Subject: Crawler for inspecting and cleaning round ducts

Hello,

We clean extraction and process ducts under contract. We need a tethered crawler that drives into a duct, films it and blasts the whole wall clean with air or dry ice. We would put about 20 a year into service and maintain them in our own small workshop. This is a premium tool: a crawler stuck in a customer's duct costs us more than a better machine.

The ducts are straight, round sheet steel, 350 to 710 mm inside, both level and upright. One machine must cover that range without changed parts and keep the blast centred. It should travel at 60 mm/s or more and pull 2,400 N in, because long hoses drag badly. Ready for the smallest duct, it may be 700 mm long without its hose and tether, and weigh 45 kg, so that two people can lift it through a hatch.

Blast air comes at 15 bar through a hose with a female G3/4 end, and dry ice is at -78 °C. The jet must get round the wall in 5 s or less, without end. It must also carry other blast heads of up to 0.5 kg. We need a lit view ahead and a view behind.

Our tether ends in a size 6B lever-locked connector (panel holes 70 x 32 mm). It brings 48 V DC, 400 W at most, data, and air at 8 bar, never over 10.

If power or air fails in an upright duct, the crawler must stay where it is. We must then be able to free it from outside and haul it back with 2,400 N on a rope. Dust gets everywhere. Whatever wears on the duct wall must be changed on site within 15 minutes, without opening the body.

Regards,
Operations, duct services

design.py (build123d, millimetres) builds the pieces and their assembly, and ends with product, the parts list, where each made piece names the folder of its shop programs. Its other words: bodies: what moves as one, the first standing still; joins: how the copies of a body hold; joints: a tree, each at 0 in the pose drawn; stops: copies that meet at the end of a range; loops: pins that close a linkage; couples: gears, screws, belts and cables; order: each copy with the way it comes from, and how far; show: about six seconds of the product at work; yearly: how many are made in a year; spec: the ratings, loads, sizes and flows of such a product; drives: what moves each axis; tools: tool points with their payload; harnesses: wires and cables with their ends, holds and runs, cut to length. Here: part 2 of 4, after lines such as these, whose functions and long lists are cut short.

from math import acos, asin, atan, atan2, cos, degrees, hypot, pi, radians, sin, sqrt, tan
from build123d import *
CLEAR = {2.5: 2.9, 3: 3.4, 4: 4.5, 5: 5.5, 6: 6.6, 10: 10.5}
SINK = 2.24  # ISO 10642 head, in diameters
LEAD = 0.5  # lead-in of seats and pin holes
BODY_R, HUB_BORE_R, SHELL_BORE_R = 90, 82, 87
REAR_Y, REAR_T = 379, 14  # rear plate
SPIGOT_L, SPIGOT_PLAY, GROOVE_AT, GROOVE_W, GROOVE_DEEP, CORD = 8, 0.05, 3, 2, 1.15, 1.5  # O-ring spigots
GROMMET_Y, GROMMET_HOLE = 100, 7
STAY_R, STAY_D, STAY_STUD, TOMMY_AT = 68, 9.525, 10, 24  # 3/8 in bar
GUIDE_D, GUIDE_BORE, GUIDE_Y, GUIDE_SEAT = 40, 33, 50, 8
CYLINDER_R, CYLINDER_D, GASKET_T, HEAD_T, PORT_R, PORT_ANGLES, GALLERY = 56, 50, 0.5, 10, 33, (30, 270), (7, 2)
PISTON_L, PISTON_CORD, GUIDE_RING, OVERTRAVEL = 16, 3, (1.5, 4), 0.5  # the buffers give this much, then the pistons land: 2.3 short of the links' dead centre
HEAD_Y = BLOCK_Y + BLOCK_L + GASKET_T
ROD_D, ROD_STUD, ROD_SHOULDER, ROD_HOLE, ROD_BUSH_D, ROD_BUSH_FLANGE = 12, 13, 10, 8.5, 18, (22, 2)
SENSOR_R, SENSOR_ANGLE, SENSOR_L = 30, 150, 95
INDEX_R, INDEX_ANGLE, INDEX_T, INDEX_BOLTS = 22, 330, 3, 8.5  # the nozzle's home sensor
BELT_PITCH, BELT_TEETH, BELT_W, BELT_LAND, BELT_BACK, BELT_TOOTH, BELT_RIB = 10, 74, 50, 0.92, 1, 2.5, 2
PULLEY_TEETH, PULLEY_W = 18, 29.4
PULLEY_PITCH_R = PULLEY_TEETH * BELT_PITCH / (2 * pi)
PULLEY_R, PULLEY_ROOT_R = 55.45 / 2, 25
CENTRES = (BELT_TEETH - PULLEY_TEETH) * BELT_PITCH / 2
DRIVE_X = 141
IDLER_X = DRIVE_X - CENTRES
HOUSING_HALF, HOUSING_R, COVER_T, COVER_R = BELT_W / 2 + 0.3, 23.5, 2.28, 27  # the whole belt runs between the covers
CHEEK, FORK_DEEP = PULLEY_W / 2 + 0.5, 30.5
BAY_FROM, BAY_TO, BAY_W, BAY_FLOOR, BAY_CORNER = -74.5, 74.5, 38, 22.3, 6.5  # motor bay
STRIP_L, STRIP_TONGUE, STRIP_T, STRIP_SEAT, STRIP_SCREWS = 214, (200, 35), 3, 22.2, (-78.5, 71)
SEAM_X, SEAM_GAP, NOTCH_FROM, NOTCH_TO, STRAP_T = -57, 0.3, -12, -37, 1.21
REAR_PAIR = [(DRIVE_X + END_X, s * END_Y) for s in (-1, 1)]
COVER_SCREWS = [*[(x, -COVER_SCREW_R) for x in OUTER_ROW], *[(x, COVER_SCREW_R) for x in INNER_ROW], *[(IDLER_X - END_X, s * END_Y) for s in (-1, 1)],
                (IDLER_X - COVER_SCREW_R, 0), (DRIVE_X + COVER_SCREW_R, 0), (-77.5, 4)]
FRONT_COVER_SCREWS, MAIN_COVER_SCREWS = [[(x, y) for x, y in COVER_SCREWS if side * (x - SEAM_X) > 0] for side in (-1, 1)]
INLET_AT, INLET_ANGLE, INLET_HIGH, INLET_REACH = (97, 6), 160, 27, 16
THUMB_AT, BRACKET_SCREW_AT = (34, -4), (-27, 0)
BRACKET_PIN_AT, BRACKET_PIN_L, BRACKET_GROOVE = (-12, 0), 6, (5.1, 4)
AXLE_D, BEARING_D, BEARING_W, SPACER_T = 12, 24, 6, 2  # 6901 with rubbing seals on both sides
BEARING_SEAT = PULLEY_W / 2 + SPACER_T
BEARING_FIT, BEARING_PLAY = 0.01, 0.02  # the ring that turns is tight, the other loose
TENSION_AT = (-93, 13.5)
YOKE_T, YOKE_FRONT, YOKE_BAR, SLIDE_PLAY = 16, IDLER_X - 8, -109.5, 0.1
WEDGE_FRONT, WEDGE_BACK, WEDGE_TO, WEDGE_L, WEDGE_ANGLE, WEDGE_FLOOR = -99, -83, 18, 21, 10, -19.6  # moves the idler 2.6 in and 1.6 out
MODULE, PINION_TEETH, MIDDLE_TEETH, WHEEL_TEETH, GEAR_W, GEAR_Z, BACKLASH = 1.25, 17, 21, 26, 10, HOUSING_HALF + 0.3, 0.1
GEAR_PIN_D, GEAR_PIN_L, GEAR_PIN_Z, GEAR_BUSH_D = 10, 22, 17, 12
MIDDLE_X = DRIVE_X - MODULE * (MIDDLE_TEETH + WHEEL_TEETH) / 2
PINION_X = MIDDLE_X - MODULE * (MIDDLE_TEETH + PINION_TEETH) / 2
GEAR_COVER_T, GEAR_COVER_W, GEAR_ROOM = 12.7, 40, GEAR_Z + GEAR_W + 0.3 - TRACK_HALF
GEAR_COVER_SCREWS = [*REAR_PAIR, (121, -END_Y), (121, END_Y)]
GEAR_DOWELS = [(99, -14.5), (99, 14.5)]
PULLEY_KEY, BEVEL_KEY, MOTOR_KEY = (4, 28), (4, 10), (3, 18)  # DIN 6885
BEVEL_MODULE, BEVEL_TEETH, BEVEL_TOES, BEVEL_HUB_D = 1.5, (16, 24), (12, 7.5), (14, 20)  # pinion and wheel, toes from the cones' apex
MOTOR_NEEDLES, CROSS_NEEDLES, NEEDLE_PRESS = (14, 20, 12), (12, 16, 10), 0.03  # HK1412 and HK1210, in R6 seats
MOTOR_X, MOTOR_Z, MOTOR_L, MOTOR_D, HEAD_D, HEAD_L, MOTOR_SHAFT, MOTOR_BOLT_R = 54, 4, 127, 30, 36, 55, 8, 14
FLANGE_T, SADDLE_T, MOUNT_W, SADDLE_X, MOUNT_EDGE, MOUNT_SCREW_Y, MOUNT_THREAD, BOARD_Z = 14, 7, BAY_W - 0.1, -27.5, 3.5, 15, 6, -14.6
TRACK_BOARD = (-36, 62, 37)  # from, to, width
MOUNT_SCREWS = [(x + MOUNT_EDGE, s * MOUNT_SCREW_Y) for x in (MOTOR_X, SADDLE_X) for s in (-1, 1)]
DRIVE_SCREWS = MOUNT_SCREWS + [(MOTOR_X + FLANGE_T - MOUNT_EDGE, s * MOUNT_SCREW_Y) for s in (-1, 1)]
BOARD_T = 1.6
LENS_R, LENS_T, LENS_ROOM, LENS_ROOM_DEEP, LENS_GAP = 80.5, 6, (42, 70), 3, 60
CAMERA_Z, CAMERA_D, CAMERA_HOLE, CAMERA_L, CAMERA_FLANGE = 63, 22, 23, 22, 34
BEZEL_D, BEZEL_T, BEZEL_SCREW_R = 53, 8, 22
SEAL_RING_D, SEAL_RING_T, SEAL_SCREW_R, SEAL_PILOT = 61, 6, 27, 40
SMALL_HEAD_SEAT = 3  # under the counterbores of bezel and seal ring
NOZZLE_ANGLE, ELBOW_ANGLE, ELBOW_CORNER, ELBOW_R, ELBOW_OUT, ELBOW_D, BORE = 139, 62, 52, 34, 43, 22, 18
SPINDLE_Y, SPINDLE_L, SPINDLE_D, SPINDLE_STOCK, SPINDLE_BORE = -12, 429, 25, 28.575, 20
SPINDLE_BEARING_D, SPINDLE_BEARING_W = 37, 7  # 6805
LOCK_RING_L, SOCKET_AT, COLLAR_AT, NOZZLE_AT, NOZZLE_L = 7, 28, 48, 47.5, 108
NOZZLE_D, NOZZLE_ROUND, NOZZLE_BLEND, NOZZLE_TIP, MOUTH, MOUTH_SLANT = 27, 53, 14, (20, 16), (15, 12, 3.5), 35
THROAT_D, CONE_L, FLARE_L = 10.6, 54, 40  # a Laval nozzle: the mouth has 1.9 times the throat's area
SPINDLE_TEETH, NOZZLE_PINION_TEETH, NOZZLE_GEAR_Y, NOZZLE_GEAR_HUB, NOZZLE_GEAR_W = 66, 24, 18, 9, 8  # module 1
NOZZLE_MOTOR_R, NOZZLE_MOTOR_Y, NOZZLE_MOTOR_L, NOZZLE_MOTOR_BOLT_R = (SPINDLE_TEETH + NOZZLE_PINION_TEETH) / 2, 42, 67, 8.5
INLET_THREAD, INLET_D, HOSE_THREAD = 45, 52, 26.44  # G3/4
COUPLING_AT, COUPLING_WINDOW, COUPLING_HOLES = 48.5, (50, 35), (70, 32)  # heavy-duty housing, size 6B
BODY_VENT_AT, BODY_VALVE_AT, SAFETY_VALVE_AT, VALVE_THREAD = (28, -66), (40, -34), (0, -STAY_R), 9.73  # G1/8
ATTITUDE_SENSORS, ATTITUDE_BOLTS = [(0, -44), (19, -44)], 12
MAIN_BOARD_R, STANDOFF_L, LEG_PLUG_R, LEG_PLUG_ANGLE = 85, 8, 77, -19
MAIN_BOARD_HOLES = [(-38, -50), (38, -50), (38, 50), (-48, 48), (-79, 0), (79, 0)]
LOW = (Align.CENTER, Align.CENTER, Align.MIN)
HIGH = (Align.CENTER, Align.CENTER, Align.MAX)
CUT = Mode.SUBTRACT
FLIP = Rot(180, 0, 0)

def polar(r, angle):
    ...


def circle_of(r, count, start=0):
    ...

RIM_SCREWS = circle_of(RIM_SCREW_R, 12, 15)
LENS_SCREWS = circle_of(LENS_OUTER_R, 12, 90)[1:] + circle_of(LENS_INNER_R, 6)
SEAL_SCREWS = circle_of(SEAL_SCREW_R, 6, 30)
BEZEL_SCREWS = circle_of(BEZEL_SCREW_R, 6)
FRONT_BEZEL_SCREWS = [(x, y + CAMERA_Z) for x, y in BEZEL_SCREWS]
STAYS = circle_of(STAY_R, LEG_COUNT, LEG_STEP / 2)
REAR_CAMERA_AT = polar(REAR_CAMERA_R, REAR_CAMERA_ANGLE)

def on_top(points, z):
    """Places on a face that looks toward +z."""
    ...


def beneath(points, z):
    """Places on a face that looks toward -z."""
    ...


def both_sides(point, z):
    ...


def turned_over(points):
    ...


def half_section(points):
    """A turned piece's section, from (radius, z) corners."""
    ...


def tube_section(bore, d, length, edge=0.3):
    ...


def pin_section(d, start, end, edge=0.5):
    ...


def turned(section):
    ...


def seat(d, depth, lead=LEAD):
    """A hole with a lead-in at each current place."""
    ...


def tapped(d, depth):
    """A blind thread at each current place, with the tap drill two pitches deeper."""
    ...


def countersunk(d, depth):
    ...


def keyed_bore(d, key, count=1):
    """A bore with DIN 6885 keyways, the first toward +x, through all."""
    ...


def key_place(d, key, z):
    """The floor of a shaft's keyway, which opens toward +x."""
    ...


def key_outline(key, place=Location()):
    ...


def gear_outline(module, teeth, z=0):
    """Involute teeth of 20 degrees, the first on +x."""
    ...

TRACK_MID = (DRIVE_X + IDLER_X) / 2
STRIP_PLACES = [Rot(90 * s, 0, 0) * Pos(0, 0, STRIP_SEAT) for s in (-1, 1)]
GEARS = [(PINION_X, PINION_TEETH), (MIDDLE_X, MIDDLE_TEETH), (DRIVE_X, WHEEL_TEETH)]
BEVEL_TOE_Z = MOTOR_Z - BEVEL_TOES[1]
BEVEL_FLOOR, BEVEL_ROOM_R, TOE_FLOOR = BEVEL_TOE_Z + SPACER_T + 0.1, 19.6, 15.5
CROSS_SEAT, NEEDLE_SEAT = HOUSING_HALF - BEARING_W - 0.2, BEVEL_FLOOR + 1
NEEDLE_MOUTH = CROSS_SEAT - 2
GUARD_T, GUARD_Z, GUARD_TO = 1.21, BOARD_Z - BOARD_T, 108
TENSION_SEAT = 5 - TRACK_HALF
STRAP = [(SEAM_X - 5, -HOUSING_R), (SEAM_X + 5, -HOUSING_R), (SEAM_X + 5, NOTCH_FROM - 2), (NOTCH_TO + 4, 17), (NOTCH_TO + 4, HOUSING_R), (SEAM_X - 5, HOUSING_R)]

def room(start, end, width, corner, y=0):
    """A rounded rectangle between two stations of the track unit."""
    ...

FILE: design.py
def make_track_housing():
    with BuildPart() as housing:
        with BuildSketch(Pos(TRACK_MID, 0)):
            SlotCenterToCenter(CENTRES, 2 * HOUSING_R)
        extrude(amount=HOUSING_HALF, both=True)
        with BuildSketch(Plane.XZ):  # forks for the pulleys
            with Locations((DRIVE_X, 0), (IDLER_X, 0)):
                RectangleRounded(2 * FORK_DEEP, 2 * CHEEK, 3.5)
        extrude(amount=HOUSING_R, both=True, mode=CUT)
        for outline, floor in ((room(BAY_FROM, BAY_TO, BAY_W, BAY_CORNER), BAY_FLOOR),  # motor
                               (room(MOTOR_X, PINION_X - BEVEL_TOES[0] + 1.3, 28, BAY_CORNER), TOE_FLOOR),  # bevel pinion
                               (room(MOTOR_X, PINION_X + BAY_CORNER, BAY_W, BAY_CORNER), BEVEL_FLOOR),
                               (room(MOTOR_X, GUARD_TO, BAY_W, BAY_CORNER), GUARD_Z),  # inlet wires
                               (room(YOKE_FRONT - BAY_CORNER - 1.6, WEDGE_BACK, YOKE_T + SLIDE_PLAY, BAY_CORNER), HOUSING_HALF)):  # yoke
            extrude(Pos(0, 0, floor) * outline, -2 * HOUSING_HALF, mode=CUT)
        with Locations(*beneath([(PINION_X, 0)], BEVEL_FLOOR)):
            Cylinder(BEVEL_ROOM_R, HOUSING_HALF, align=LOW, mode=CUT)
            Hole(AXLE_D / 2 + 0.5)
        wedge_room = room(WEDGE_FRONT - BAY_CORNER - 2, WEDGE_BACK, WEDGE_TO + YOKE_T / 2 + SLIDE_PLAY, BAY_CORNER, (WEDGE_TO - YOKE_T / 2) / 2)
        extrude(Pos(0, 0, WEDGE_FLOOR) * wedge_room, 2 * HOUSING_HALF, mode=CUT)
        with Locations(*beneath([TENSION_AT], -HOUSING_HALF)):
            CounterBoreHole(CLEAR[5] / 2, 4.5, HOUSING_HALF + TENSION_SEAT, 10)
        with BuildSketch(Plane.XY.offset(-HOUSING_HALF)):
            Polygon(*STRAP, align=None)
            offset(amount=0.3)
        extrude(amount=STRAP_T, mode=CUT)
        with BuildSketch(*STRIP_PLACES):
            with Locations((TRACK_MID, 0)):
                RectangleRounded(STRIP_TONGUE[0] + 1, STRIP_TONGUE[1] + 0.4, 7)
        extrude(amount=STRIP_T, mode=CUT)
        with Locations(*[place * Pos(x, 0) for place in STRIP_PLACES for x in STRIP_SCREWS]):
            tapped(2.5, 6)
        with Locations(*both_sides((DRIVE_X, 0), HOUSING_HALF)):
            seat(BEARING_D + BEARING_PLAY, HOUSING_HALF - BEARING_SEAT)
            Hole(10.5, HOUSING_HALF)
        with Locations((PINION_X, 0, HOUSING_HALF)):
            seat(BEARING_D + BEARING_PLAY, HOUSING_HALF - CROSS_SEAT)
            Hole(21.5 / 2, HOUSING_HALF - NEEDLE_MOUTH)
        with Locations((PINION_X, 0, NEEDLE_MOUTH)):
            seat(CROSS_NEEDLES[1] - NEEDLE_PRESS, NEEDLE_MOUTH - NEEDLE_SEAT)
        with Locations(*on_top(COVER_SCREWS + GEAR_COVER_SCREWS, HOUSING_HALF), *beneath(COVER_SCREWS + REAR_PAIR, -HOUSING_HALF)):
            tapped(2.5, 6.4)
        with Locations(*on_top(DRIVE_SCREWS, HOUSING_HALF)):
            countersunk(3, 4)
        with Locations(*on_top([THUMB_AT, BRACKET_SCREW_AT], HOUSING_HALF)):
            Hole(4.75, 4)  # room for the clinch nuts
        with Locations((MIDDLE_X, 0, HOUSING_HALF)):
            seat(GEAR_PIN_D - 0.02, HOUSING_HALF - GEAR_PIN_Z, 0.3)
        with Locations(*on_top(GEAR_DOWELS, HOUSING_HALF)):
            seat(3.98, 5, 0.3)
    return housing.part


def side_cover(side, keep, screws, holes):
    """The part of a track unit's side that lies within keep: outer face toward side, holes as (place, diameter)."""
    outer = on_top if side > 0 else beneath
    with BuildPart() as cover:
        with BuildSketch():
            with Locations((TRACK_MID, 0)):
                SlotCenterToCenter(CENTRES, 2 * COVER_R)
            Polygon(*keep, align=None, mode=Mode.INTERSECT)
        extrude(amount=side * COVER_T)
        for place, d in holes:
            with Locations(place):
                Hole(d / 2)
        with Locations(*outer(screws, side * COVER_T)):
            countersunk(2.5, COVER_T + 1)
    return cover.part


FRONT_COVER = [(-CENTRES, -COVER_R), (SEAM_X - SEAM_GAP, -COVER_R), (SEAM_X - SEAM_GAP, COVER_R), (-CENTRES, COVER_R)]
MAIN_COVER = [(SEAM_X, -COVER_R), (CENTRES, -COVER_R), (CENTRES, COVER_R), (NOTCH_TO, COVER_R), (SEAM_X, NOTCH_FROM)]
CLINCH_HOLES = [(THUMB_AT, 6.4), (BRACKET_SCREW_AT, 6.4), (BRACKET_PIN_AT, 5.5)]


def gear_room():
    with BuildSketch(mode=Mode.PRIVATE) as outline:
        for x, teeth in GEARS:
            with Locations((x, 0)):
                Circle(MODULE * (teeth / 2 + 1) + 0.5)
    return outline.sketch


def make_gear_side_cover():
    with BuildPart() as cover:
        add(side_cover(1, MAIN_COVER, MAIN_COVER_SCREWS, [*CLINCH_HOLES, *[(place, CLEAR[2.5]) for place in GEAR_COVER_SCREWS], *[(place, 4.3) for place in GEAR_DOWELS]]))
        extrude(gear_room(), COVER_T, mode=CUT)
    return cover.part


def make_cable_side_cover():
    return side_cover(-1, MAIN_COVER, MAIN_COVER_SCREWS + REAR_PAIR, [*CLINCH_HOLES, (INLET_AT, 8)])  # M8 x 1


def make_idler_cover():
    return side_cover(1, FRONT_COVER, FRONT_COVER_SCREWS, [])


def make_tensioner_cover():
    return side_cover(-1, FRONT_COVER, FRONT_COVER_SCREWS, [(TENSION_AT, 9)])


def make_seam_strap():  # shuts the motor bay under the covers' seam and notch
    with BuildPart() as strap:
        with BuildSketch():
            Polygon(*STRAP, align=None)
        extrude(amount=STRAP_T)
    return strap.part


def make_gear_cover():
    half, front, rear = GEAR_COVER_W / 2, PINION_X - 17, DRIVE_X + 20
    with BuildPart() as cover:
        with BuildSketch() as outline:
            Polygon((front, -half), (rear, -half), (rear, half), (front + 11, half), (front, 7), align=None)
            fillet(outline.vertices(), 3)
        extrude(amount=GEAR_COVER_T)
        extrude(gear_room(), GEAR_ROOM, mode=CUT)
        with Locations(*beneath([(MIDDLE_X, 0)], GEAR_ROOM)):  # carries the gear pin's outer end
            seat(GEAR_PIN_D + 0.02, GEAR_COVER_T - GEAR_ROOM - 1, 0.3)
        with Locations(*beneath(GEAR_DOWELS, 0)):
            seat(4.02, 6, 0.3)
        with Locations(*on_top(GEAR_COVER_SCREWS, GEAR_COVER_T)):
            CounterBoreHole(CLEAR[2.5] / 2, 2.5, 2.8)
    return cover.part


def make_slide_strip():  # backs the belt out to its edges, where a round duct touches it
    with BuildPart() as strip:
        with BuildSketch(Pos(TRACK_MID, 0, STRIP_T)):
            RectangleRounded(STRIP_L, BELT_W, 2)
        extrude(amount=HOUSING_R - STRIP_SEAT - STRIP_T)
        chamfer(strip.edges().group_by(Axis.Z)[-1], LEAD)
        with BuildSketch(Pos(TRACK_MID, 0)):
            RectangleRounded(*STRIP_TONGUE, 7)
        extrude(amount=STRIP_T)
        with Locations(*[(x, 0, STRIP_T) for x in STRIP_SCREWS]):
            CounterSinkHole(CLEAR[2.5] / 2, SINK * 2.5 / 2 + 0.4, STRIP_T + 1, 90)
    return strip.part


WEDGE_FACE = Plane((WEDGE_FRONT, 0, 0), z_dir=(cos(radians(WEDGE_ANGLE)), 0, sin(radians(WEDGE_ANGLE))))


def make_idler_yoke():  # holds both ends of the axle square
    with BuildPart() as yoke:
        with BuildSketch(Plane.XZ):
            with Locations((YOKE_FRONT, 0)):
                Rectangle(WEDGE_BACK - YOKE_FRONT, 2 * (HOUSING_HALF - SLIDE_PLAY), align=(Align.MIN, Align.CENTER))
                RectangleRounded(2 * (YOKE_BAR - YOKE_FRONT), 2 * CHEEK, 3.5, mode=CUT)
        extrude(amount=YOKE_T / 2, both=True)
        split(bisect_by=WEDGE_FACE, keep=Keep.BOTTOM)
        with Locations((IDLER_X, 0, HOUSING_HALF - SLIDE_PLAY)):
            seat(AXLE_D, 2 * HOUSING_HALF)
    return yoke.part


def make_tension_wedge():  # a turn of its screw moves the idler by 0.14
    with BuildPart() as wedge:
        with BuildSketch() as outline:
            with Locations((WEDGE_BACK, WEDGE_TO)):
                Rectangle(WEDGE_BACK - WEDGE_FRONT + 2, WEDGE_TO + YOKE_T / 2, align=(Align.MAX, Align.MAX))
            fillet(outline.vertices().group_by(Axis.X)[-1], BAY_CORNER + 0.5)
        extrude(amount=WEDGE_L / 2, both=True)
        split(bisect_by=WEDGE_FACE)
        with Locations(TENSION_AT):
            Hole(5 / 2)  # M5
    return wedge.part


PULLEY_OUTLINE = [polar(r, 360 * k / PULLEY_TEETH + degrees(u / r)) for k in range(PULLEY_TEETH)
                  for u, r in ((-3.1, PULLEY_R), (-1.85, PULLEY_ROOT_R), (1.85, PULLEY_ROOT_R), (3.1, PULLEY_R))]
PULLEY_HOLES, PULLEY_HOLE_D = circle_of(18.2, 9, 10), 9
IDLER_SEAT = CHEEK - SPACER_T - 0.1


def toothed_bar():
    with BuildPart() as pulley:
        with BuildSketch():
            Polygon(*PULLEY_OUTLINE, align=None)
        extrude(amount=PULLEY_W / 2, both=True)
        with Locations(*PULLEY_HOLES):
            Hole(PULLEY_HOLE_D / 2)
    return pulley.part


def make_drive_pulley():
    with BuildPart() as pulley:
        add(toothed_bar())
        keyed_bore(AXLE_D, PULLEY_KEY[0])
    return pulley.part


def make_idler_pulley():
    with BuildPart() as pulley:
        add(toothed_bar())
        with Locations(Pos(0, 0, PULLEY_W / 2), Pos(0, 0, -PULLEY_W / 2) * FLIP):
            seat(BEARING_D - BEARING_FIT, PULLEY_W / 2 - IDLER_SEAT + BEARING_W)
            Hole(10.5)
    return pulley.part


IDLER_SLEEVE = tube_section(AXLE_D + 0.1, 15, 2 * (IDLER_SEAT - BEARING_W), 0.2)


def make_idler_sleeve():
    with BuildPart() as sleeve:
        revolve(half_section(IDLER_SLEEVE), Axis.Z)
    return sleeve.part


def gear_shaft_section(teeth, shoulder, clip, *seats):
    """A shaft under its gear, with a DIN 471 groove below clip; the bearing seats that start at seats stand proud of the rest."""
    r, tight, tip, top = AXLE_D / 2 - 0.005, (AXLE_D + BEARING_FIT) / 2, MODULE * (teeth / 2 + 1), GEAR_Z + GEAR_W
    corners = [(0, clip - 2.2), (r - 0.4, clip - 2.2), (r, clip - 1.8), (r, clip - 1.1), (5.75, clip - 1.1), (5.75, clip), (r, clip),
               *[corner for z in seats for corner in ((r, z), (tight, z + 0.3), (tight, z + BEARING_W - 0.3), (r, z + BEARING_W))],
               (r, shoulder), (7.5, shoulder), (7.5, GEAR_Z), (tip, GEAR_Z), (tip, top), (0, top)]
    return list(dict.fromkeys(corners))


DRIVE_CLIP_Z, CROSS_CLIP_Z = -BEARING_SEAT - BEARING_W - 0.1, BEVEL_TOE_Z - BEVEL_KEY[1]
DRIVE_SHAFT = gear_shaft_section(WHEEL_TEETH, BEARING_SEAT + BEARING_W, DRIVE_CLIP_Z, BEARING_SEAT)
PINION_SHAFT = gear_shaft_section(PINION_TEETH, CROSS_SEAT + BEARING_W, CROSS_CLIP_Z, CROSS_SEAT)
BEVEL_KEYS = [Rot(0, 0, turn) * key_place(AXLE_D, BEVEL_KEY, BEVEL_TOE_Z - BEVEL_KEY[1] / 2) for turn in (0, 180)]


def gear_shaft(section, teeth):
    with BuildPart() as shaft:
        revolve(half_section([(min(r, 7.5), z) for r, z in section if z != GEAR_Z]), Axis.Z)
        extrude(gear_outline(MODULE, teeth, GEAR_Z), GEAR_W)
    return shaft.part


def make_drive_shaft():
    with BuildPart() as shaft:
        add(gear_shaft(DRIVE_SHAFT, WHEEL_TEETH))
        extrude(key_outline(PULLEY_KEY, key_place(AXLE_D, PULLEY_KEY, 0)), AXLE_D, mode=CUT)
    return shaft.part


def make_track_pinion():
    with BuildPart() as shaft:
        add(gear_shaft(PINION_SHAFT, PINION_TEETH))
        with BuildSketch(*BEVEL_KEYS):  # the keyways run out at the shaft's end
            with Locations((-2, 0)):
                SlotCenterToCenter(BEVEL_KEY[1] + 4, BEVEL_KEY[0])
        extrude(amount=AXLE_D, mode=CUT)
    return shaft.part


IDLER_AXLE = pin_section(AXLE_D - 0.02, 0.3 - HOUSING_HALF, HOUSING_HALF - 0.3)


def make_idler_axle():
    return turned(IDLER_AXLE)


def make_middle_gear():
    with BuildPart() as gear:
        extrude(gear_outline(MODULE, MIDDLE_TEETH), GEAR_W)
        with Locations(FLIP):
            seat(GEAR_BUSH_D, GEAR_W)
    return gear.part


MOUNT_FOOT, MOUNT_HEAD = BAY_FLOOR - MOTOR_Z, MOTOR_Z - BOARD_Z


def mount_threads(t):
    """Two for the board, and a pair for the housing near each face."""
    return [Pos(x, s * MOUNT_SCREW_Y, z) * Rot(0, turn, 0) for x, turn, heights in ((MOUNT_HEAD, 90, {MOUNT_EDGE}), (-MOUNT_FOOT, -90, {MOUNT_EDGE, t - MOUNT_EDGE}))
            for z in sorted(heights) for s in (-1, 1)]


def motor_mount(bore, t):
    """A plate across the motor bay: -x stands on the bay's floor, +x carries the board."""
    foot, head = MOUNT_FOOT, MOUNT_HEAD
    with BuildPart() as mount:
        with BuildSketch(Pos((head - foot) / 2, 0)) as outline:
            Rectangle(foot + head, MOUNT_W)
            chamfer(outline.vertices().group_by(Axis.X)[0], 0.8)
            with Locations(((head + foot) / 2 + 4.5, 0)):  # clear of the board's tracks
                RectangleRounded(10.2, 27, 5, mode=CUT)
        extrude(amount=t)
        with Locations((0, 0, t)):
            seat(bore, t)
        with Locations(*mount_threads(t)):
            tapped(3, MOUNT_THREAD)
    return mount.part


MOTOR_SCREWS, MOTOR_SCREW_SEAT = circle_of(MOTOR_BOLT_R, 4, 45), FLANGE_T - 3.2


def make_motor_flange():  # its needle bearing takes the bevel pinion's side load off the gear motor
    with BuildPart() as flange:
        add(motor_mount(MOTOR_NEEDLES[1] - NEEDLE_PRESS, FLANGE_T))
        with Locations(*on_top(MOTOR_SCREWS, FLANGE_T)):
            CounterBoreHole(CLEAR[3] / 2, 3, FLANGE_T - MOTOR_SCREW_SEAT)
    return flange.part


def make_motor_saddle():
    return motor_mount(MOTOR_D + 0.3, SADDLE_T)


def make_gear_guard():  # keeps the inlet's wires off the bevel gears, and their grease off the board
    with BuildPart() as guard:
        with BuildSketch() as outline:
            with Locations((MOTOR_X, 0)):
                Rectangle(GUARD_TO - MOTOR_X - 0.5, BAY_W - 0.6, align=(Align.MIN, Align.CENTER))
                RectangleRounded(30, 2 * MOUNT_SCREW_Y - 6, 3, mode=CUT)
            fillet(outline.vertices().group_by(Axis.X)[-1], BAY_CORNER)
        extrude(amount=GUARD_T)
        with Locations(*MOUNT_SCREWS[:2]):
            Hole(1.6)
    return guard.part


def make_track_board():
    start, end, width = TRACK_BOARD
    with BuildPart() as board:
        with BuildSketch(Pos((start + end) / 2, 0)):
            Rectangle(end - start, width)
        extrude(amount=BOARD_T)
        with Locations(*MOUNT_SCREWS):
            Hole(1.6)
    return board.part


# ---------------------------------------------------------------- light, cameras and main board

def make_light_board():
    with BuildPart() as board:
        with BuildSketch():
            Circle(BODY_R)
            Circle(SEAL_PILOT / 2 + 1, mode=CUT)
            with Locations((0, CAMERA_Z)):
                Circle(CAMERA_HOLE / 2, mode=CUT)
        extrude(amount=BOARD_T)
        with Locations(*RIM_SCREWS, *LENS_SCREWS):
            Hole(CLEAR[3] / 2)
        with Locations(*SEAL_SCREWS, *FRONT_BEZEL_SCREWS):
            Hole(CLEAR[2.5] / 2)
    return board.part


def make_clear_cover():
    inner, outer = LENS_ROOM
    with BuildPart() as cover:
        with BuildSketch() as outline:
            Circle(LENS_R)
            with Locations((0, CAMERA_Z)):
                Circle(BEZEL_D / 2 + 0.4, mode=CUT)
            fillet(outline.vertices().group_by(Axis.Y)[-1], 1.5)
            Circle(SEAL_RING_D / 2 + 0.4, mode=CUT)
        extrude(amount=LENS_T)
        with BuildSketch() as room:  # over the LEDs
            Circle(outer)
            Circle(inner, mode=CUT)
            Polygon((0, 0), polar(2 * outer, 90 - LENS_GAP / 2), polar(2 * outer, 90 + LENS_GAP / 2), align=None, mode=CUT)
            fillet([v for v in room.vertices() if v.Y > 1], 4)
        extrude(amount=LENS_ROOM_DEEP, mode=CUT)
        with Locations(*LENS_SCREWS):
            Hole(CLEAR[3] / 2 + 0.1)
    return cover.part


BEZEL = [(CAMERA_FLANGE / 2 + 0.5, 0), (BEZEL_D / 2, 0), (BEZEL_D / 2, BEZEL_T - 0.8), (BEZEL_D / 2 - 0.8, BEZEL_T), (18, BEZEL_T), (17, BEZEL_T - 2.5), (14, BEZEL_T - 2.5),
         (14, 3.5), (CAMERA_FLANGE / 2 + 0.5, 3.5)]


def make_camera_bezel():
    with BuildPart() as bezel:
        revolve(half_section(BEZEL), Axis.Z)
        with Locations(*on_top(BEZEL_SCREWS, BEZEL_T)):
            CounterBoreHole(CLEAR[2.5] / 2, 2.5, BEZEL_T - SMALL_HEAD_SEAT)
    return bezel.part


SEAL_SEAT = -1
SEAL_RING = [(14.5, -6), (SEAL_PILOT / 2 - 0.5, -6), (SEAL_PILOT / 2 - 0.03, -5.5), (SEAL_PILOT / 2 - 0.03, 0), (SEAL_RING_D / 2, 0), (SEAL_RING_D / 2, SEAL_RING_T - 0.4),
             (SEAL_RING_D / 2 - 0.4, SEAL_RING_T), (23.5, SEAL_RING_T), (23.5, 7.5), (22, 9), (18.5, 9), (17.5, 7.5), (17.5, SEAL_SEAT), (14.5, SEAL_SEAT)]


def make_seal_ring():
    with BuildPart() as ring:
        revolve(half_section(SEAL_RING), Axis.Z)
        with Locations(*on_top(SEAL_SCREWS, SEAL_RING_T)):
            CounterBoreHole(CLEAR[2.5] / 2, 2.5, SEAL_RING_T - SMALL_HEAD_SEAT)
    return ring.part


def make_main_board():
    with BuildPart() as board:
        with BuildSketch():
            Circle(MAIN_BOARD_R)
            RectangleRounded(60, 128, 4, mode=CUT)  # round the inlet, the coupling and the sensors
            with Locations(*turned_over([REAR_CAMERA_AT])):
                Circle(CAMERA_D / 2 + 2, mode=CUT)
            with Locations(*STAYS):
                Circle(STAY_D / 2 + 1, mode=CUT)
        extrude(amount=BOARD_T)
        with Locations(*MAIN_BOARD_HOLES):
            Hole(1.6)
    return board.part


# ---------------------------------------------------------------- blast line

FRONT_SHOULDER, REAR_SHOULDER = GUIDE_Y - SPINDLE_Y, REAR_Y + 0.5 - SPINDLE_Y
SPINDLE_THREAD_L, SET_SCREW_Y, SPINDLE_FLAT = 14, NOZZLE_GEAR_Y + NOZZLE_GEAR_HUB / 2, 12
SPANNER_FLATS, SPANNER_Y = 27, 350  # hold the spindle while the lock ring is tightened, before the shell goes on
FRONT_LAND, REAR_LAND, SPINDLE_SEAT_R = SPINDLE_D - 0.1, 24, (SPINDLE_D + BEARING_FIT) / 2  # the bearings pass the seals' lands without touching
MAGNET_PLACE = Pos(SPINDLE_STOCK / 2 - 2.2, 0, HEAD_Y + HEAD_T + INDEX_T / 2 - SPINDLE_Y) * Rot(0, 90, 0)
SPINDLE = [(ELBOW_D / 2, 0), (FRONT_LAND / 2 - 0.4, 0), (FRONT_LAND / 2, 1), (FRONT_LAND / 2, 24), (SPINDLE_D / 2 - 0.01, 25), (SPINDLE_D / 2 - 0.01, FRONT_SHOULDER - 8),
           (SPINDLE_SEAT_R, FRONT_SHOULDER - 7), (SPINDLE_SEAT_R, FRONT_SHOULDER), (SPINDLE_STOCK / 2, FRONT_SHOULDER), (SPINDLE_STOCK / 2, REAR_SHOULDER), (SPINDLE_SEAT_R, REAR_SHOULDER),
           (SPINDLE_SEAT_R, REAR_SHOULDER + 7), (REAR_LAND / 2, REAR_SHOULDER + 8), (REAR_LAND / 2, SPINDLE_L - 1.5), (REAR_LAND / 2 - 0.6, SPINDLE_L),
           (SPINDLE_BORE / 2, SPINDLE_L), (SPINDLE_BORE / 2, SPINDLE_THREAD_L + 3), (10.5, SPINDLE_THREAD_L + 3), (10.5, SPINDLE_THREAD_L), (ELBOW_D / 2, SPINDLE_THREAD_L)]


def make_spindle():
    with BuildPart() as spindle:
        revolve(half_section(SPINDLE), Axis.Z)
        with Locations((SPINDLE_FLAT, 0, SET_SCREW_Y - SPINDLE_Y)):
            Box(2, 12, 8, align=(Align.MIN, Align.CENTER, Align.CENTER), mode=CUT)
        with Locations(*[(side * (SPANNER_FLATS / 2 + 1), 0, SPANNER_Y - SPINDLE_Y) for side in (-1, 1)]):
            Box(2, 12, 14, mode=CUT)
        with Locations(MAGNET_PLACE):
            Cylinder(4.1 / 2, 3, align=LOW, mode=CUT)
    return spindle.part


TEETH_END, GEAR_NOSE_END = NOZZLE_GEAR_HUB + NOZZLE_GEAR_W, GUIDE_Y - SPINDLE_BEARING_W - NOZZLE_GEAR_Y
SPINDLE_GEAR = [(SPINDLE_D / 2 + 0.02, 0), (19, 0), (19, NOZZLE_GEAR_HUB), (SPINDLE_TEETH / 2 + 1, NOZZLE_GEAR_HUB), (SPINDLE_TEETH / 2 + 1, TEETH_END),
                (14.3, TEETH_END), (14.3, GEAR_NOSE_END), (SPINDLE_D / 2 + 0.4, GEAR_NOSE_END), (SPINDLE_D / 2 + 0.02, GEAR_NOSE_END - 0.4)]
NOZZLE_PINION = [(3, 0), (9, 0), (9, NOZZLE_GEAR_HUB), (NOZZLE_PINION_TEETH / 2 + 1, NOZZLE_GEAR_HUB), (NOZZLE_PINION_TEETH / 2 + 1, TEETH_END), (3, TEETH_END)]


def hub_gear(section, teeth):
    with BuildPart() as gear:
        extrude(gear_outline(1, teeth, NOZZLE_GEAR_HUB), NOZZLE_GEAR_W)
        Hole(teeth / 2 - 3)
        revolve(half_section([(min(r, teeth / 2 - 2), z) for r, z in section]), Axis.Z)
        with Locations(Pos(0, 0, NOZZLE_GEAR_HUB / 2) * Rot(0, 90, 90)):
            Cylinder(4 / 2, teeth, align=LOW, mode=CUT)  # M4 set screw
    return gear.part


def make_spindle_gear():
    return hub_gear(SPINDLE_GEAR, SPINDLE_TEETH)


def make_nozzle_pinion():
    return hub_gear(NOZZLE_PINION, NOZZLE_PINION_TEETH)


ELBOW_TANGENT = ELBOW_R * tan(radians(ELBOW_ANGLE / 2))


def make_elbow():
    with BuildPart() as elbow:
        with BuildLine(Plane.XZ) as path:
            first = Line((0, 0), (0, ELBOW_CORNER - ELBOW_TANGENT))
            bend_end, end = [(x, ELBOW_CORNER + z) for x, z in (polar(s, 90 - ELBOW_ANGLE) for s in (ELBOW_TANGENT, ELBOW_OUT))]
            TangentArc(first @ 1, bend_end, tangent=first % 1)
            Line(bend_end, end)
        with BuildSketch():
            Circle(ELBOW_D / 2)
            Circle(BORE / 2, mode=CUT)
        sweep(path=path.wire())
    return elbow.part


LOCK_RING_FLATS = (26, 4.5)  # for a spanner
LOCK_RING = [(ELBOW_D / 2, 0), (13.5, 0), (14, 0.5), (14, LOCK_RING_L - 1), (13, LOCK_RING_L), (ELBOW_D / 2, LOCK_RING_L)]


def make_lock_ring():  # run up to the end of the elbow's thread, it is the elbow's shoulder
    with BuildPart() as ring:
        revolve(half_section(LOCK_RING), Axis.Z)
        with Locations(*[(0, side * (LOCK_RING_FLATS[0] / 2 + 1), LOCK_RING_L) for side in (-1, 1)]):
            Box(14, 2, LOCK_RING_FLATS[1], align=HIGH, mode=CUT)
    return ring.part


COLLAR_THREAD, SOCKET_HEX, SOCKET_HEX_L = 36, 30, 12
NOZZLE_SOCKET = [(ELBOW_D / 2, 0), (16, 0), (17, 1), (17, SOCKET_HEX_L), (21, SOCKET_HEX_L), (22, SOCKET_HEX_L + 1), (22, 19.5), (16.8, 19.5), (16.8, 22.65), (COLLAR_THREAD / 2, 22.65),
                 (COLLAR_THREAD / 2, 37), (COLLAR_THREAD / 2 - 1, 38), (NOZZLE_D / 2 + 0.5, 38), (NOZZLE_D / 2, 37), (NOZZLE_D / 2, 15), (ELBOW_D / 2, 15)]


def make_nozzle_socket():
    with BuildPart() as socket:
        revolve(half_section(NOZZLE_SOCKET), Axis.Z)
        with BuildSketch():
            Circle(SOCKET_HEX)
            RegularPolygon(SOCKET_HEX / 2, 6, major_radius=False, mode=CUT)
        extrude(amount=SOCKET_HEX_L, mode=CUT)
    return socket.part


COLLAR_D, COLLAR_L, COLLAR_CORE, COLLAR_NOTCH = 57, 27, 34.4, (9, 3.5)
COLLAR = [(COLLAR_THREAD / 2, 0), (COLLAR_D / 2 - 1, 0), (COLLAR_D / 2, 1), (COLLAR_D / 2, COLLAR_L - 0.5), (COLLAR_D / 2 - 0.5, COLLAR_L), (24, COLLAR_L),
          (24, COLLAR_L - COLLAR_NOTCH[1]), (13.9, COLLAR_L - COLLAR_NOTCH[1]), (13.9, 21), (COLLAR_CORE / 2, 21), (COLLAR_CORE / 2, 18), (COLLAR_THREAD / 2, 18)]


def make_collar():
    with BuildPart() as collar:
        revolve(half_section(COLLAR), Axis.Z)
        with BuildSketch(Plane.XY.offset(COLLAR_L)):  # for a hook spanner
            with PolarLocations(COLLAR_D / 2, 4):
                Rectangle(14, COLLAR_NOTCH[0])
        extrude(amount=-COLLAR_NOTCH[1], mode=CUT)
    return collar.part


NOZZLE_ROOT, NOZZLE_FLANGE_AT = ELBOW_OUT + 0.2 - NOZZLE_AT, 18.5  # the bore runs on from the elbow without a step
THROAT = (THROAT_D + 0.1, THROAT_D + 0.1, THROAT_D / 2 - 0.1)
NOZZLE = [(BORE / 2, NOZZLE_ROOT), (NOZZLE_D / 2 - 0.6, NOZZLE_ROOT), (NOZZLE_D / 2 - 0.04, NOZZLE_ROOT + 1), (NOZZLE_D / 2 - 0.04, 6), (NOZZLE_D / 2 - GROOVE_DEEP, 6),
          (NOZZLE_D / 2 - GROOVE_DEEP, 6 + GROOVE_W), (NOZZLE_D / 2 - 0.04, 6 + GROOVE_W), (NOZZLE_D / 2 - 0.04, NOZZLE_FLANGE_AT), (16.5, NOZZLE_FLANGE_AT), (16.5, NOZZLE_FLANGE_AT + 3),
          (NOZZLE_D / 2, NOZZLE_FLANGE_AT + 3), (NOZZLE_D / 2, NOZZLE_L), (THROAT_D / 2, NOZZLE_L), (THROAT_D / 2, NOZZLE_ROOT + CONE_L)]


def make_nozzle():
    with BuildPart() as nozzle:
        revolve(half_section(NOZZLE), Axis.Z)
        for plane, across in zip((Plane.XZ, Plane.YZ), NOZZLE_TIP):  # four flats, blended into the round
            with BuildSketch(plane):
                with Locations(*[(s * (across / 2 + 20), NOZZLE_ROUND + NOZZLE_BLEND + 31) for s in (-1, 1)]):
                    RectangleRounded(40, 100, 19)
            extrude(amount=NOZZLE_D, both=True, mode=CUT)
        for z, section in ((NOZZLE_L - FLARE_L, THROAT), (NOZZLE_L, MOUTH)):
            with BuildSketch(Plane.XY.offset(z)):
                RectangleRounded(*section)
        loft(ruled=True, mode=CUT)
        with Locations(Pos(NOZZLE_TIP[0] / 2 - 1, 0, NOZZLE_L) * Rot(0, -MOUTH_SLANT, 0)):
            Box(60, 60, 30, align=LOW, mode=CUT)
    return nozzle.part


INLET_SEAT_L, BODY_SEAL, INLET_SEAL_AT, INLET_SEAL, WEEP_AT = 9, (35, 7), 28, (30, 6), 18.6
INLET_BODY_D, INLET_HEX, INLET_HEX_AT, INLET_NECK, INLET_L = 44, 32, 38, 52, 72

INLET_SEAT_R, GLAND_THREAD, GLAND_FROM, GLAND_THREAD_TO, GLAND_L, GLAND_SLOT = (SPINDLE_BEARING_D + BEARING_PLAY) / 2, 32, 21.5, 26, 6, (4, 1.5)
HOSE_INLET = [(INLET_SEAT_R + LEAD, 0), (INLET_THREAD / 2 - 1, 0), (INLET_THREAD / 2, 1), (INLET_THREAD / 2, REAR_T - 3.15), (21.4, REAR_T - 3.15), (21.4, REAR_T), (INLET_D / 2, REAR_T),
              (INLET_D / 2, REAR_T + 2), (INLET_BODY_D / 2, REAR_T + 2), (INLET_BODY_D / 2, INLET_HEX_AT - 1), (INLET_BODY_D / 2 - 1, INLET_HEX_AT), (18, INLET_HEX_AT),
              (18, INLET_NECK - 1), (17, INLET_NECK), (11.9, INLET_NECK), (11.9, INLET_NECK + 4), (HOSE_THREAD / 2, INLET_NECK + 4), (HOSE_THREAD / 2, INLET_L - 1.4),
              (11.8, INLET_L), (9.5, INLET_L), (9.5, INLET_HEX_AT + 1), (REAR_LAND / 2 + 0.4, INLET_HEX_AT + 1), (REAR_LAND / 2 + 0.4, INLET_SEAL_AT + INLET_SEAL[1]),
              (INLET_SEAL[0] / 2, INLET_SEAL_AT + INLET_SEAL[1]), (INLET_SEAL[0] / 2, INLET_SEAL_AT + 0.8), (INLET_SEAL[0] / 2 + 0.3, INLET_SEAL_AT),
              (GLAND_THREAD / 2 + 0.2, INLET_SEAL_AT), (GLAND_THREAD / 2 + 0.2, GLAND_THREAD_TO), (GLAND_THREAD / 2, GLAND_THREAD_TO), (GLAND_THREAD / 2, GLAND_FROM),
              (GLAND_THREAD / 2 + 0.6, GLAND_FROM), (GLAND_THREAD / 2 + 0.6, INLET_SEAT_L + BODY_SEAL[1]), (BODY_SEAL[0] / 2, INLET_SEAT_L + BODY_SEAL[1]),
              (BODY_SEAL[0] / 2, INLET_SEAT_L), (BODY_SEAL[0] / 2 + LEAD, INLET_SEAT_L - 1), (INLET_SEAT_R, INLET_SEAT_L - 1), (INLET_SEAT_R, LEAD)]
BRUSH_PLACE, *WEEP_HOLES = [Rot(0, 0, angle) * Pos(INLET_BODY_D / 2, 0, WEEP_AT) * Rot(0, 90, 0) for angle in range(-60, 300, 60)]


def make_hose_inlet():  # what passes the rotary seal leaves by the weep holes, outside the body's own seal
    with BuildPart() as inlet:
        revolve(half_section(HOSE_INLET), Axis.Z)
        with BuildSketch(Plane.XY.offset(INLET_HEX_AT)):  # a socket spanner reaches it past the coupling
            Circle(INLET_HEX)
            RegularPolygon(INLET_HEX / 2, 6, major_radius=False, mode=CUT)
        extrude(amount=INLET_NECK - INLET_HEX_AT, mode=CUT)
        with Locations(*WEEP_HOLES):
            Hole(2, 8)
        with Locations(BRUSH_PLACE):
            Hole(5 / 2, 8)  # M5
    return inlet.part


GLAND_NUT = tube_section(REAR_LAND + 0.3, GLAND_THREAD, GLAND_L, 0.2)


def make_gland_nut():  # backs the rotary seal, which 15 bar push forward with 380 N
    with BuildPart() as nut:
        revolve(half_section(GLAND_NUT), Axis.Z)
        with Locations((0, 0, GLAND_L)):
            Box(GLAND_THREAD + 2, *GLAND_SLOT, align=HIGH, mode=CUT)
    return nut.part


# ---------------------------------------------------------------- bought parts

CAP_HEAD = {2.5: 4.5, 3: 5.5, 4: 7, 5: 8.5, 6: 10}
CAP_KEY = {2.5: 2, 3: 2.5, 4: 3, 5: 4, 6: 5}
LOW_KEY = {2.5: 1.5, 3: 2, 4: 2.5, 5: 3}


def socket_screw(section, key, depth):
    with BuildPart() as screw:
        revolve(half_section(section), Axis.Z)
        with BuildSketch(Plane.XY.offset(section[-1][1])):
            RegularPolygon(key / 2, 6, major_radius=False)
        extrude(amount=-depth, mode=CUT)
    return screw.part


def make_cap_screw(d, length):
    head = CAP_HEAD[d] / 2
    return socket_screw([(0, -length), (d / 2, -length), (d / 2, 0), (head, 0), (head, 0.9 * d), (head - 0.1 * d, d), (0, d)], CAP_KEY[d], 0.55 * d)


def make_sunk_screw(d, length):
    return socket_screw([(0, -length), (d / 2, -length), (d / 2, (1 - SINK) * d / 2), (SINK * d / 2, 0), (0, 0)], LOW_KEY[d], 0.44 * d)


def make_button_screw(d, length):
    return socket_screw([(0, -length), (d / 2, -length), (d / 2, 0), (0.95 * d, 0), (0.92 * d, 0.16 * d), (0.7 * d, 0.42 * d), (0.42 * d, 0.55 * d), (0, 0.55 * d)], LOW_KEY[d], 0.35 * d)


def make_set_screw(d, length):
    return socket_screw(pin_section(d, -length, 0), d / 2, 2)


def make_ring(bore, d, length):
    return turned([(bore / 2, 0), (d / 2, 0), (d / 2, length), (bore / 2, length)])


def make_guide_ring():
    with BuildPart() as ring:
        add(make_ring(CYLINDER_D - 2 * GUIDE_RING[0], CYLINDER_D - 0.08, GUIDE_RING[1]))
        Box(CYLINDER_D, 1.5, GUIDE_RING[1], align=(Align.MIN, Align.CENTER, Align.MIN), mode=CUT)
    return ring.part


def make_flanged_bush(bore, d, length, flange, t):
    return turned([(bore / 2, t - length), (d / 2 - 0.4, t - length), (d / 2, t - length + 0.8), (d / 2, 0), (flange / 2, 0), (flange / 2, t), (bore / 2, t)])


def make_inner_ring(bore, d, width):
    a = bore / 2
    return turned([(a + 0.4, 0), (d / 2, 0), (d / 2, width), (a + 0.4, width), (a, width - 0.4), (a, 0.4)])


def make_outer_ring(inner, d, width):
    a, b = inner / 2 + 0.05, d / 2
    return turned([(a, 0.3), (b - 1.8, 0.3), (b - 1.8, 0), (b - 0.4, 0), (b, 0.4), (b, width - 0.4), (b - 0.4, width), (b - 1.8, width), (b - 1.8, width - 0.3), (a, width - 0.3)])


def make_lip_seal(bore, d, width):
    a, b = bore / 2, d / 2 + 0.02
    return turned([(a, 1), (a + 1.2, 1), (a + 2, width - 1.5), (b - 1.2, width - 1.5), (b - 1.2, 0), (b - 0.4, 0), (b, 0.4), (b, width - 0.4), (b - 0.4, width), (a + 0.8, width), (a, 2)])


def make_o_ring(bore, cord=CORD):
    with BuildPart() as ring:
        Torus((bore + cord) / 2, cord / 2)
    return ring.part


def make_wrapped_bush(bore, d, length):
    return turned(tube_section(bore + 0.04, d, length))


def make_needle_bearing(bore, d, length):
    return turned(tube_section(bore + 0.02, d, length, 0.4))


def make_key(key):
    with BuildPart() as piece:
        extrude(key_outline(key), key[0])
    return piece.part


def make_square_key(width, length):
    with BuildPart() as piece:
        Box(length, width, width, align=LOW)
    return piece.part


def make_circlip():  # DIN 471, 12 x 1
    with BuildPart() as clip:
        with BuildSketch():
            Circle(8.5)
            Circle(5.75, mode=CUT)
            Rectangle(10, 1.5, align=(Align.MAX, Align.CENTER), mode=CUT)
        extrude(amount=1)
    return clip.part


def make_e_clip():  # DIN 6799, 6
    with BuildPart() as clip:
        with BuildSketch():
            Circle(6)
            Circle(3, mode=CUT)
            Rectangle(6, 5.26, align=(Align.MIN, Align.CENTER), mode=CUT)
        extrude(amount=0.7)
    return clip.part


def make_shoulder_screw():  # ISO 7379, 8 x 10
    return socket_screw([(0, -11), (3, -11), (3, -2.6), (2.3, -2.6), (2.3, 0), (4, 0), (4, ROD_SHOULDER), (6.5, ROD_SHOULDER), (6.5, ROD_SHOULDER + 5.5), (0, ROD_SHOULDER + 5.5)], 4, 3.3)


EYE_BOLT_D = 10  # thread, major diameter
EYE_BOLT_PITCH = 1.5  # thread pitch
EYE_BOLT_L = 17  # thread length below the collar
EYE_BOLT_COLLAR = 25  # collar diameter
EYE_BOLT_E = 8  # collar height
EYE_BOLT_OUTER = 45  # ring, outer diameter
EYE_BOLT_INNER = 25  # ring, inner diameter
EYE_BOLT_H = 45  # from the seat to the ring's top


def make_eye_bolt_bolt():
    wire = (EYE_BOLT_OUTER - EYE_BOLT_INNER) / 2
    middle = EYE_BOLT_H - EYE_BOLT_OUTER / 2
    with BuildPart() as bolt:
        Cylinder(EYE_BOLT_D / 2, EYE_BOLT_L, align=(Align.CENTER, Align.CENTER, Align.MAX))
        chamfer(bolt.faces().sort_by(Axis.Z)[0].edges(), EYE_BOLT_PITCH * 0.6)
        # the collar rises as a cone into the ring
        Cylinder(EYE_BOLT_COLLAR / 2, 0.45 * EYE_BOLT_E, align=(Align.CENTER, Align.CENTER, Align.MIN))
        with Locations((0, 0, 0.45 * EYE_BOLT_E)):
            Cone(0.49 * EYE_BOLT_COLLAR, 0.28 * wire, 0.55 * EYE_BOLT_E, align=(Align.CENTER, Align.CENTER, Align.MIN))
        with Locations(Location((0, 0, middle), (90, 0, 0))):
            Torus(EYE_BOLT_OUTER / 2 - wire / 2, wire / 2)
    return bolt.part


def make_clinch_pin():
    return turned([(0, 0), (2.75, 0), (2.75, 2.2), (2.5, 2.2), (2.5, BRACKET_PIN_L - 0.6), (1.9, BRACKET_PIN_L), (0, BRACKET_PIN_L)])


def make_thumb_screw():
    return turned([(0, -12), (2.5, -12), (2.5, 0), (5, 0), (5, 11), (11.5, 11), (12, 11.5), (12, 14), (11.5, 14.5), (0, 14.5)])


def make_clinch_nut():
    return turned([(2.5, -0.9), (3.2, -0.9), (3.2, 0), (4.35, 0), (4.35, 2), (2.5, 2)])


def make_vent():
    return socket_screw([(0, -4), (2.5, -4), (2.5, 0), (4, 0), (4, 0.6), (3.4, 1), (0, 1)], 3, 2)


def make_grommet():
    wall, r = BODY_R - HUB_BORE_R, GROMMET_HOLE / 2
    return turned([(1.6, -wall - 1.2), (r, -wall - 1.2), (r + 0.5, -wall - 0.2), (r, -wall - 0.2), (r, 0), (4.5, 0), (4.5, 1), (3.5, 2), (1.6, 2)])


def make_standoff():
    with BuildPart() as post:
        with BuildSketch():
            RegularPolygon(2.75, 6, major_radius=False)
        extrude(amount=STANDOFF_L)
        Cylinder(1.5, 5, align=HIGH)
        with Locations((0, 0, STANDOFF_L)):
            Hole(1.5, 6)
    return post.part


HEXAGON_STANDOFF_M = 5  # thread, major diameter
HEXAGON_STANDOFF_L = 30  # length
HEXAGON_STANDOFF_AF = 8  # width across flats
HEXAGON_STANDOFF_DEPTH = 12  # thread depth from each end; half of L where it runs right through


def make_hexagon_standoff_standoff():
    up = (Align.CENTER, Align.CENTER, Align.MIN)
    with BuildPart() as standoff:
        Cylinder(0.59 * HEXAGON_STANDOFF_AF, HEXAGON_STANDOFF_L, align=up)
        chamfer(standoff.edges().filter_by(GeomType.CIRCLE), 0.08 * HEXAGON_STANDOFF_AF)  # turned ends, which cut the hexagon's corners
        with BuildSketch():
            RegularPolygon(HEXAGON_STANDOFF_AF / 2, 6, major_radius=False, rotation=30)
        extrude(amount=HEXAGON_STANDOFF_L, mode=Mode.INTERSECT)
        with Locations((0, 0, 0), (0, 0, HEXAGON_STANDOFF_L - HEXAGON_STANDOFF_DEPTH)):
            Cylinder(HEXAGON_STANDOFF_M / 2, HEXAGON_STANDOFF_DEPTH, align=up, mode=Mode.SUBTRACT)  # threads, at their major diameter
    return standoff.part


def belt_point(s, h):
    """The point s along the belt from its rear apex, h outside the pitch line."""
    quarter, r = pi * PULLEY_PITCH_R / 2, PULLEY_PITCH_R + h
    half, s = divmod((s + quarter) % (BELT_TEETH * BELT_PITCH), 2 * quarter + CENTRES)
    x, y = polar(r, degrees(s / PULLEY_PITCH_R) - 90) if s < 2 * quarter else (2 * quarter - s, r)
    return (IDLER_X - x, -y) if half else (DRIVE_X + x, y)


def make_belt():
    tooth = [(-2.65, 0), (-1.74, 1), (1.74, 1), (2.65, 0)]
    with BuildPart() as belt:
        with BuildSketch(Plane.XY.offset(-BELT_W / 2)):
            Polygon(*[belt_point((k + 0.5) * BELT_PITCH + u, BELT_BACK + h * BELT_RIB) for k in range(BELT_TEETH) for u, h in tooth], align=None)
            Polygon(*[belt_point(k * BELT_PITCH + u, -BELT_LAND - h * BELT_TOOTH) for k in range(BELT_TEETH) for u, h in tooth], align=None, mode=CUT)
        extrude(amount=BELT_W)
    return belt.part


def make_track_motor():
    with BuildPart() as motor:
        Cylinder(HEAD_D / 2, HEAD_L, align=HIGH)  # three-stage planetary head
        Cylinder(MOTOR_D / 2, MOTOR_L - 30, align=HIGH)
        Cylinder(MOTOR_D / 2 - 3, MOTOR_L, align=HIGH)  # brake
        Cylinder(MOTOR_NEEDLES[1] / 2 - 0.03, 1.8, align=LOW)
        Hole(5.05, 12)
        with Locations((0, 0, -10.9)):
            Cylinder(6.1, 2.2, mode=CUT)
        with Locations(*MOTOR_SCREWS):
            Hole(1.5, 6.5)
    return motor.part


MOTOR_SHOULDER = 2.3


def make_track_motor_shaft():
    with BuildPart() as shaft:
        revolve(half_section([(0, -11.9), (6, -11.9), (6, -9.9), (5, -9.9), (5, MOTOR_SHOULDER), *pin_section(MOTOR_SHAFT - 0.04, MOTOR_SHOULDER - 0.3, 21.5, 0.3)[2:]]), Axis.Z)
        extrude(key_outline((MOTOR_KEY[0] - 0.02, MOTOR_KEY[1]), key_place(MOTOR_SHAFT, MOTOR_KEY, 12)), MOTOR_KEY[0])
    return shaft.part


def bevel_gear(k, length, bore, key, keys):
    """Pinion (0) or wheel (1), with the cones' apex at the origin: straight teeth of 20 degrees, on a spherical involute."""
    teeth, mate, toe = BEVEL_TEETH[k], BEVEL_TEETH[1 - k], BEVEL_TOES[k]
    pitch, reach = atan2(teeth, mate), BEVEL_MODULE * hypot(teeth, mate) / 2
    base, tip, root = asin(sin(pitch) * cos(radians(20))), pitch + atan(BEVEL_MODULE / reach), pitch - atan(1.25 * BEVEL_MODULE / reach)
    involute = lambda cone: acos(cos(cone) / cos(base)) / sin(base) - acos(tan(base) / tan(cone)) if cone > base else 0
    half = lambda cone: degrees((pi / 2 - BACKLASH / BEVEL_MODULE) / teeth + involute(pitch) - involute(cone))
    flank = [root, (root + pitch) / 2, pitch, (pitch + tip) / 2, tip]
    heel = lambda rise: (reach * sin(pitch) + rise * cos(pitch), reach * cos(pitch) - rise * sin(pitch))
    rim, back = heel(0.9 * BEVEL_MODULE), heel(-1.5 * BEVEL_MODULE)
    with BuildPart() as gear:
        for z in (toe, back[1]):
            with BuildSketch(Plane.XY.offset(z)):
                Polygon(*[polar(z * tan(cone), 360 * (n + (1 - k) / 2) / teeth + side * half(cone)) for n in range(teeth) for side in (-1, 1) for cone in flank[::-side]], align=None)
        loft(ruled=True)
        revolve(half_section([(0, toe), (rim[0], toe), rim, back, (0, back[1])]), Axis.Z, mode=Mode.INTERSECT)
        revolve(half_section(pin_section(BEVEL_HUB_D[k] - 0.01, back[1] - 1, toe + length, 0.4)), Axis.Z)
        keyed_bore(bore, key, keys)
    return gear.part


def make_bevel_pinion():
    return bevel_gear(0, PINION_X - BEVEL_TOES[0] - MOTOR_X - MOTOR_SHOULDER, MOTOR_SHAFT, MOTOR_KEY[0], 1)


def make_bevel_wheel():
    return bevel_gear(1, BEVEL_KEY[1], AXLE_D + 0.01, BEVEL_KEY[0], len(BEVEL_KEYS))


FITTING_H, VALVE_H = 16.7, 22


def hexagon_body(section, across, start, end):
    with BuildPart() as body:
        with BuildSketch(Plane.XY.offset(start)):
            RegularPolygon(across / 2, 6, major_radius=False)
            Circle(across / 2 - 1, mode=CUT)
        extrude(amount=end - start)
        revolve(half_section(section), Axis.Z)
    return body.part


def make_air_fitting():
    return hexagon_body([(1.25, -4), (2.5, -4), (2.5, 0), (4.9, 0), (4.9, 14.5), (4, 14.5), (4, FITTING_H), (1.25, FITTING_H)], 10, 0, 4)


def make_safety_valve():
    with BuildPart() as valve:
        add(hexagon_body([(0, 8), (2, 8), (2, -6), (VALVE_THREAD / 2, -6), (VALVE_THREAD / 2, 0), (6.3, 0), (6.3, 28), (2, 28), (2, 35), (0, 35)], 13, 10, 16))
        with Locations(Pos(0, 0, 42) * Rot(90, 0, 0)):  # pull ring
            Torus(9.5, 0.8)
    return valve.part


def make_body_valve():
    return hexagon_body([(0, 4), (4, 4), (4, -10), (6, -10), (6, 0), (8, 0), (8, 10), (7, 11), (0, 11)], 17, 0, 5)


def make_rear_lamp():
    return hexagon_body([(0, -8), (4, -8), (4, 0), (5.8, 0), (5.8, 7.5), (5.3, 8), (4.6, 8), (4, 7), (0, 7)], 12, 0, 4)


def make_earth_brush():
    reach = (INLET_BODY_D - REAR_LAND) / 2
    return socket_screw([(0, -reach), (1.2, -reach), (1.2, 2.5 - reach), (2.5, 2.5 - reach), (2.5, 4), (2, 4.5), (0, 4.5)], 2.5, 2)


def make_home_sensor():
    with BuildPart() as case:
        with BuildSketch():
            RectangleRounded(11, 25.5, 2)
        extrude(amount=INDEX_T)
        with Locations((0, -INDEX_BOLTS), (0, INDEX_BOLTS)):
            Hole(1.6)
    return case.part


def make_check_valve():
    with BuildPart() as valve:
        Cylinder(2.5, 4, align=HIGH)
        with BuildSketch():
            RectangleRounded(14, 24, 3)
        extrude(amount=VALVE_H - 4)
        with Locations((0, -6), (0, 6)):
            Cylinder(4.5, VALVE_H, align=LOW)
        with Locations((0, -6, VALVE_H), (0, 6, VALVE_H)):
            Hole(1.1, 10)
        Hole(1, 12)
    return valve.part


def make_position_sensor():
    return turned([(2.05, -8), (4, -8), (4, 0), (4.75, 0), (4.75, SENSOR_L), (0, SENSOR_L), (0, SENSOR_L - 6), (2.05, SENSOR_L - 6)])


def make_attitude_sensor():
    with BuildPart() as case:
        with BuildSketch():
            RectangleRounded(14, 2 * ATTITUDE_BOLTS + 8, 3)
        extrude(amount=5)
        Box(14, 16, 12, align=LOW)
        with Locations((0, -ATTITUDE_BOLTS), (0, ATTITUDE_BOLTS)):
            Hole(CLEAR[3] / 2)
    return case.part


def make_nozzle_motor():
    with BuildPart() as motor:
        Cylinder(11, 32, align=LOW)  # planetary head
        Cylinder(10.5, NOZZLE_MOTOR_L, align=LOW)
        Cylinder(5.98, 2, align=HIGH)
        Hole(3.05, 10)
        with PolarLocations(NOZZLE_MOTOR_BOLT_R, 3, 90):
            Hole(1.25, 7.5)
    return motor.part


def make_nozzle_motor_shaft():
    with BuildPart() as shaft:
        revolve(half_section(pin_section(5.98, -23, 9.9, 0.4)), Axis.Z)
        with Locations((3.5, 0, -17)):
            Box(2, 6, 14, mode=CUT)
    return shaft.part


def make_camera():
    return turned([(0, -CAMERA_L), (CAMERA_D / 2, -CAMERA_L), (CAMERA_D / 2, 0), (CAMERA_FLANGE / 2, 0), (CAMERA_FLANGE / 2, 2), (10.5, 2), (10.5, 6), (7, 8), (7, 11), (4.5, 11), (3.5, 9.5), (1.5, 10.2), (0, 10.2)])


def make_dome():
    with BuildPart() as dome:
        with Locations((0, 0, 2)):
            Sphere(13.5, arc_size1=0, align=LOW)
            Cylinder(CAMERA_FLANGE / 2, 1.5, align=LOW)
            Sphere(12.2, mode=CUT)
    return dome.part


AIR_CONTACTS = [(16, -9), (16, 0), (16, 9)]


def make_tether_coupling():
    with BuildPart() as housing:
        with BuildSketch():
            RectangleRounded(80, 43, 5)
        extrude(amount=4)
        with BuildSketch():
            RectangleRounded(58, 38, 4)
        extrude(amount=28)
        with BuildSketch(Plane.XY.offset(14)):
            RectangleRounded(52, 32, 3)
            Rectangle(44, 27, mode=CUT)
        extrude(amount=14, mode=CUT)
        with BuildSketch():  # the insert's rear, through the plate
            RectangleRounded(COUPLING_WINDOW[0] - 1, COUPLING_WINDOW[1] - 1, 5)
        extrude(amount=-REAR_T - 1)
        with Locations(*on_top(AIR_CONTACTS, 28)):
            Hole(3, 10)
        with Locations((-8, 0, 28)):
            with GridLocations(7, 10, 4, 2):
                Hole(1.5, 10)
        with BuildSketch(Plane((0, 0, 15), x_dir=(1, 0, 0), z_dir=(0, -sin(radians(50)), cos(radians(50))))):  # locking lever
            with Locations((0, 13)):
                Rectangle(61, 36)
            with Locations((0, 11)):
                Rectangle(57.8, 34, mode=CUT)
        extrude(amount=4, both=True)
        with GridLocations(*COUPLING_HOLES, 2, 2):
            Hole(CLEAR[4] / 2, 5)
    return housing.part
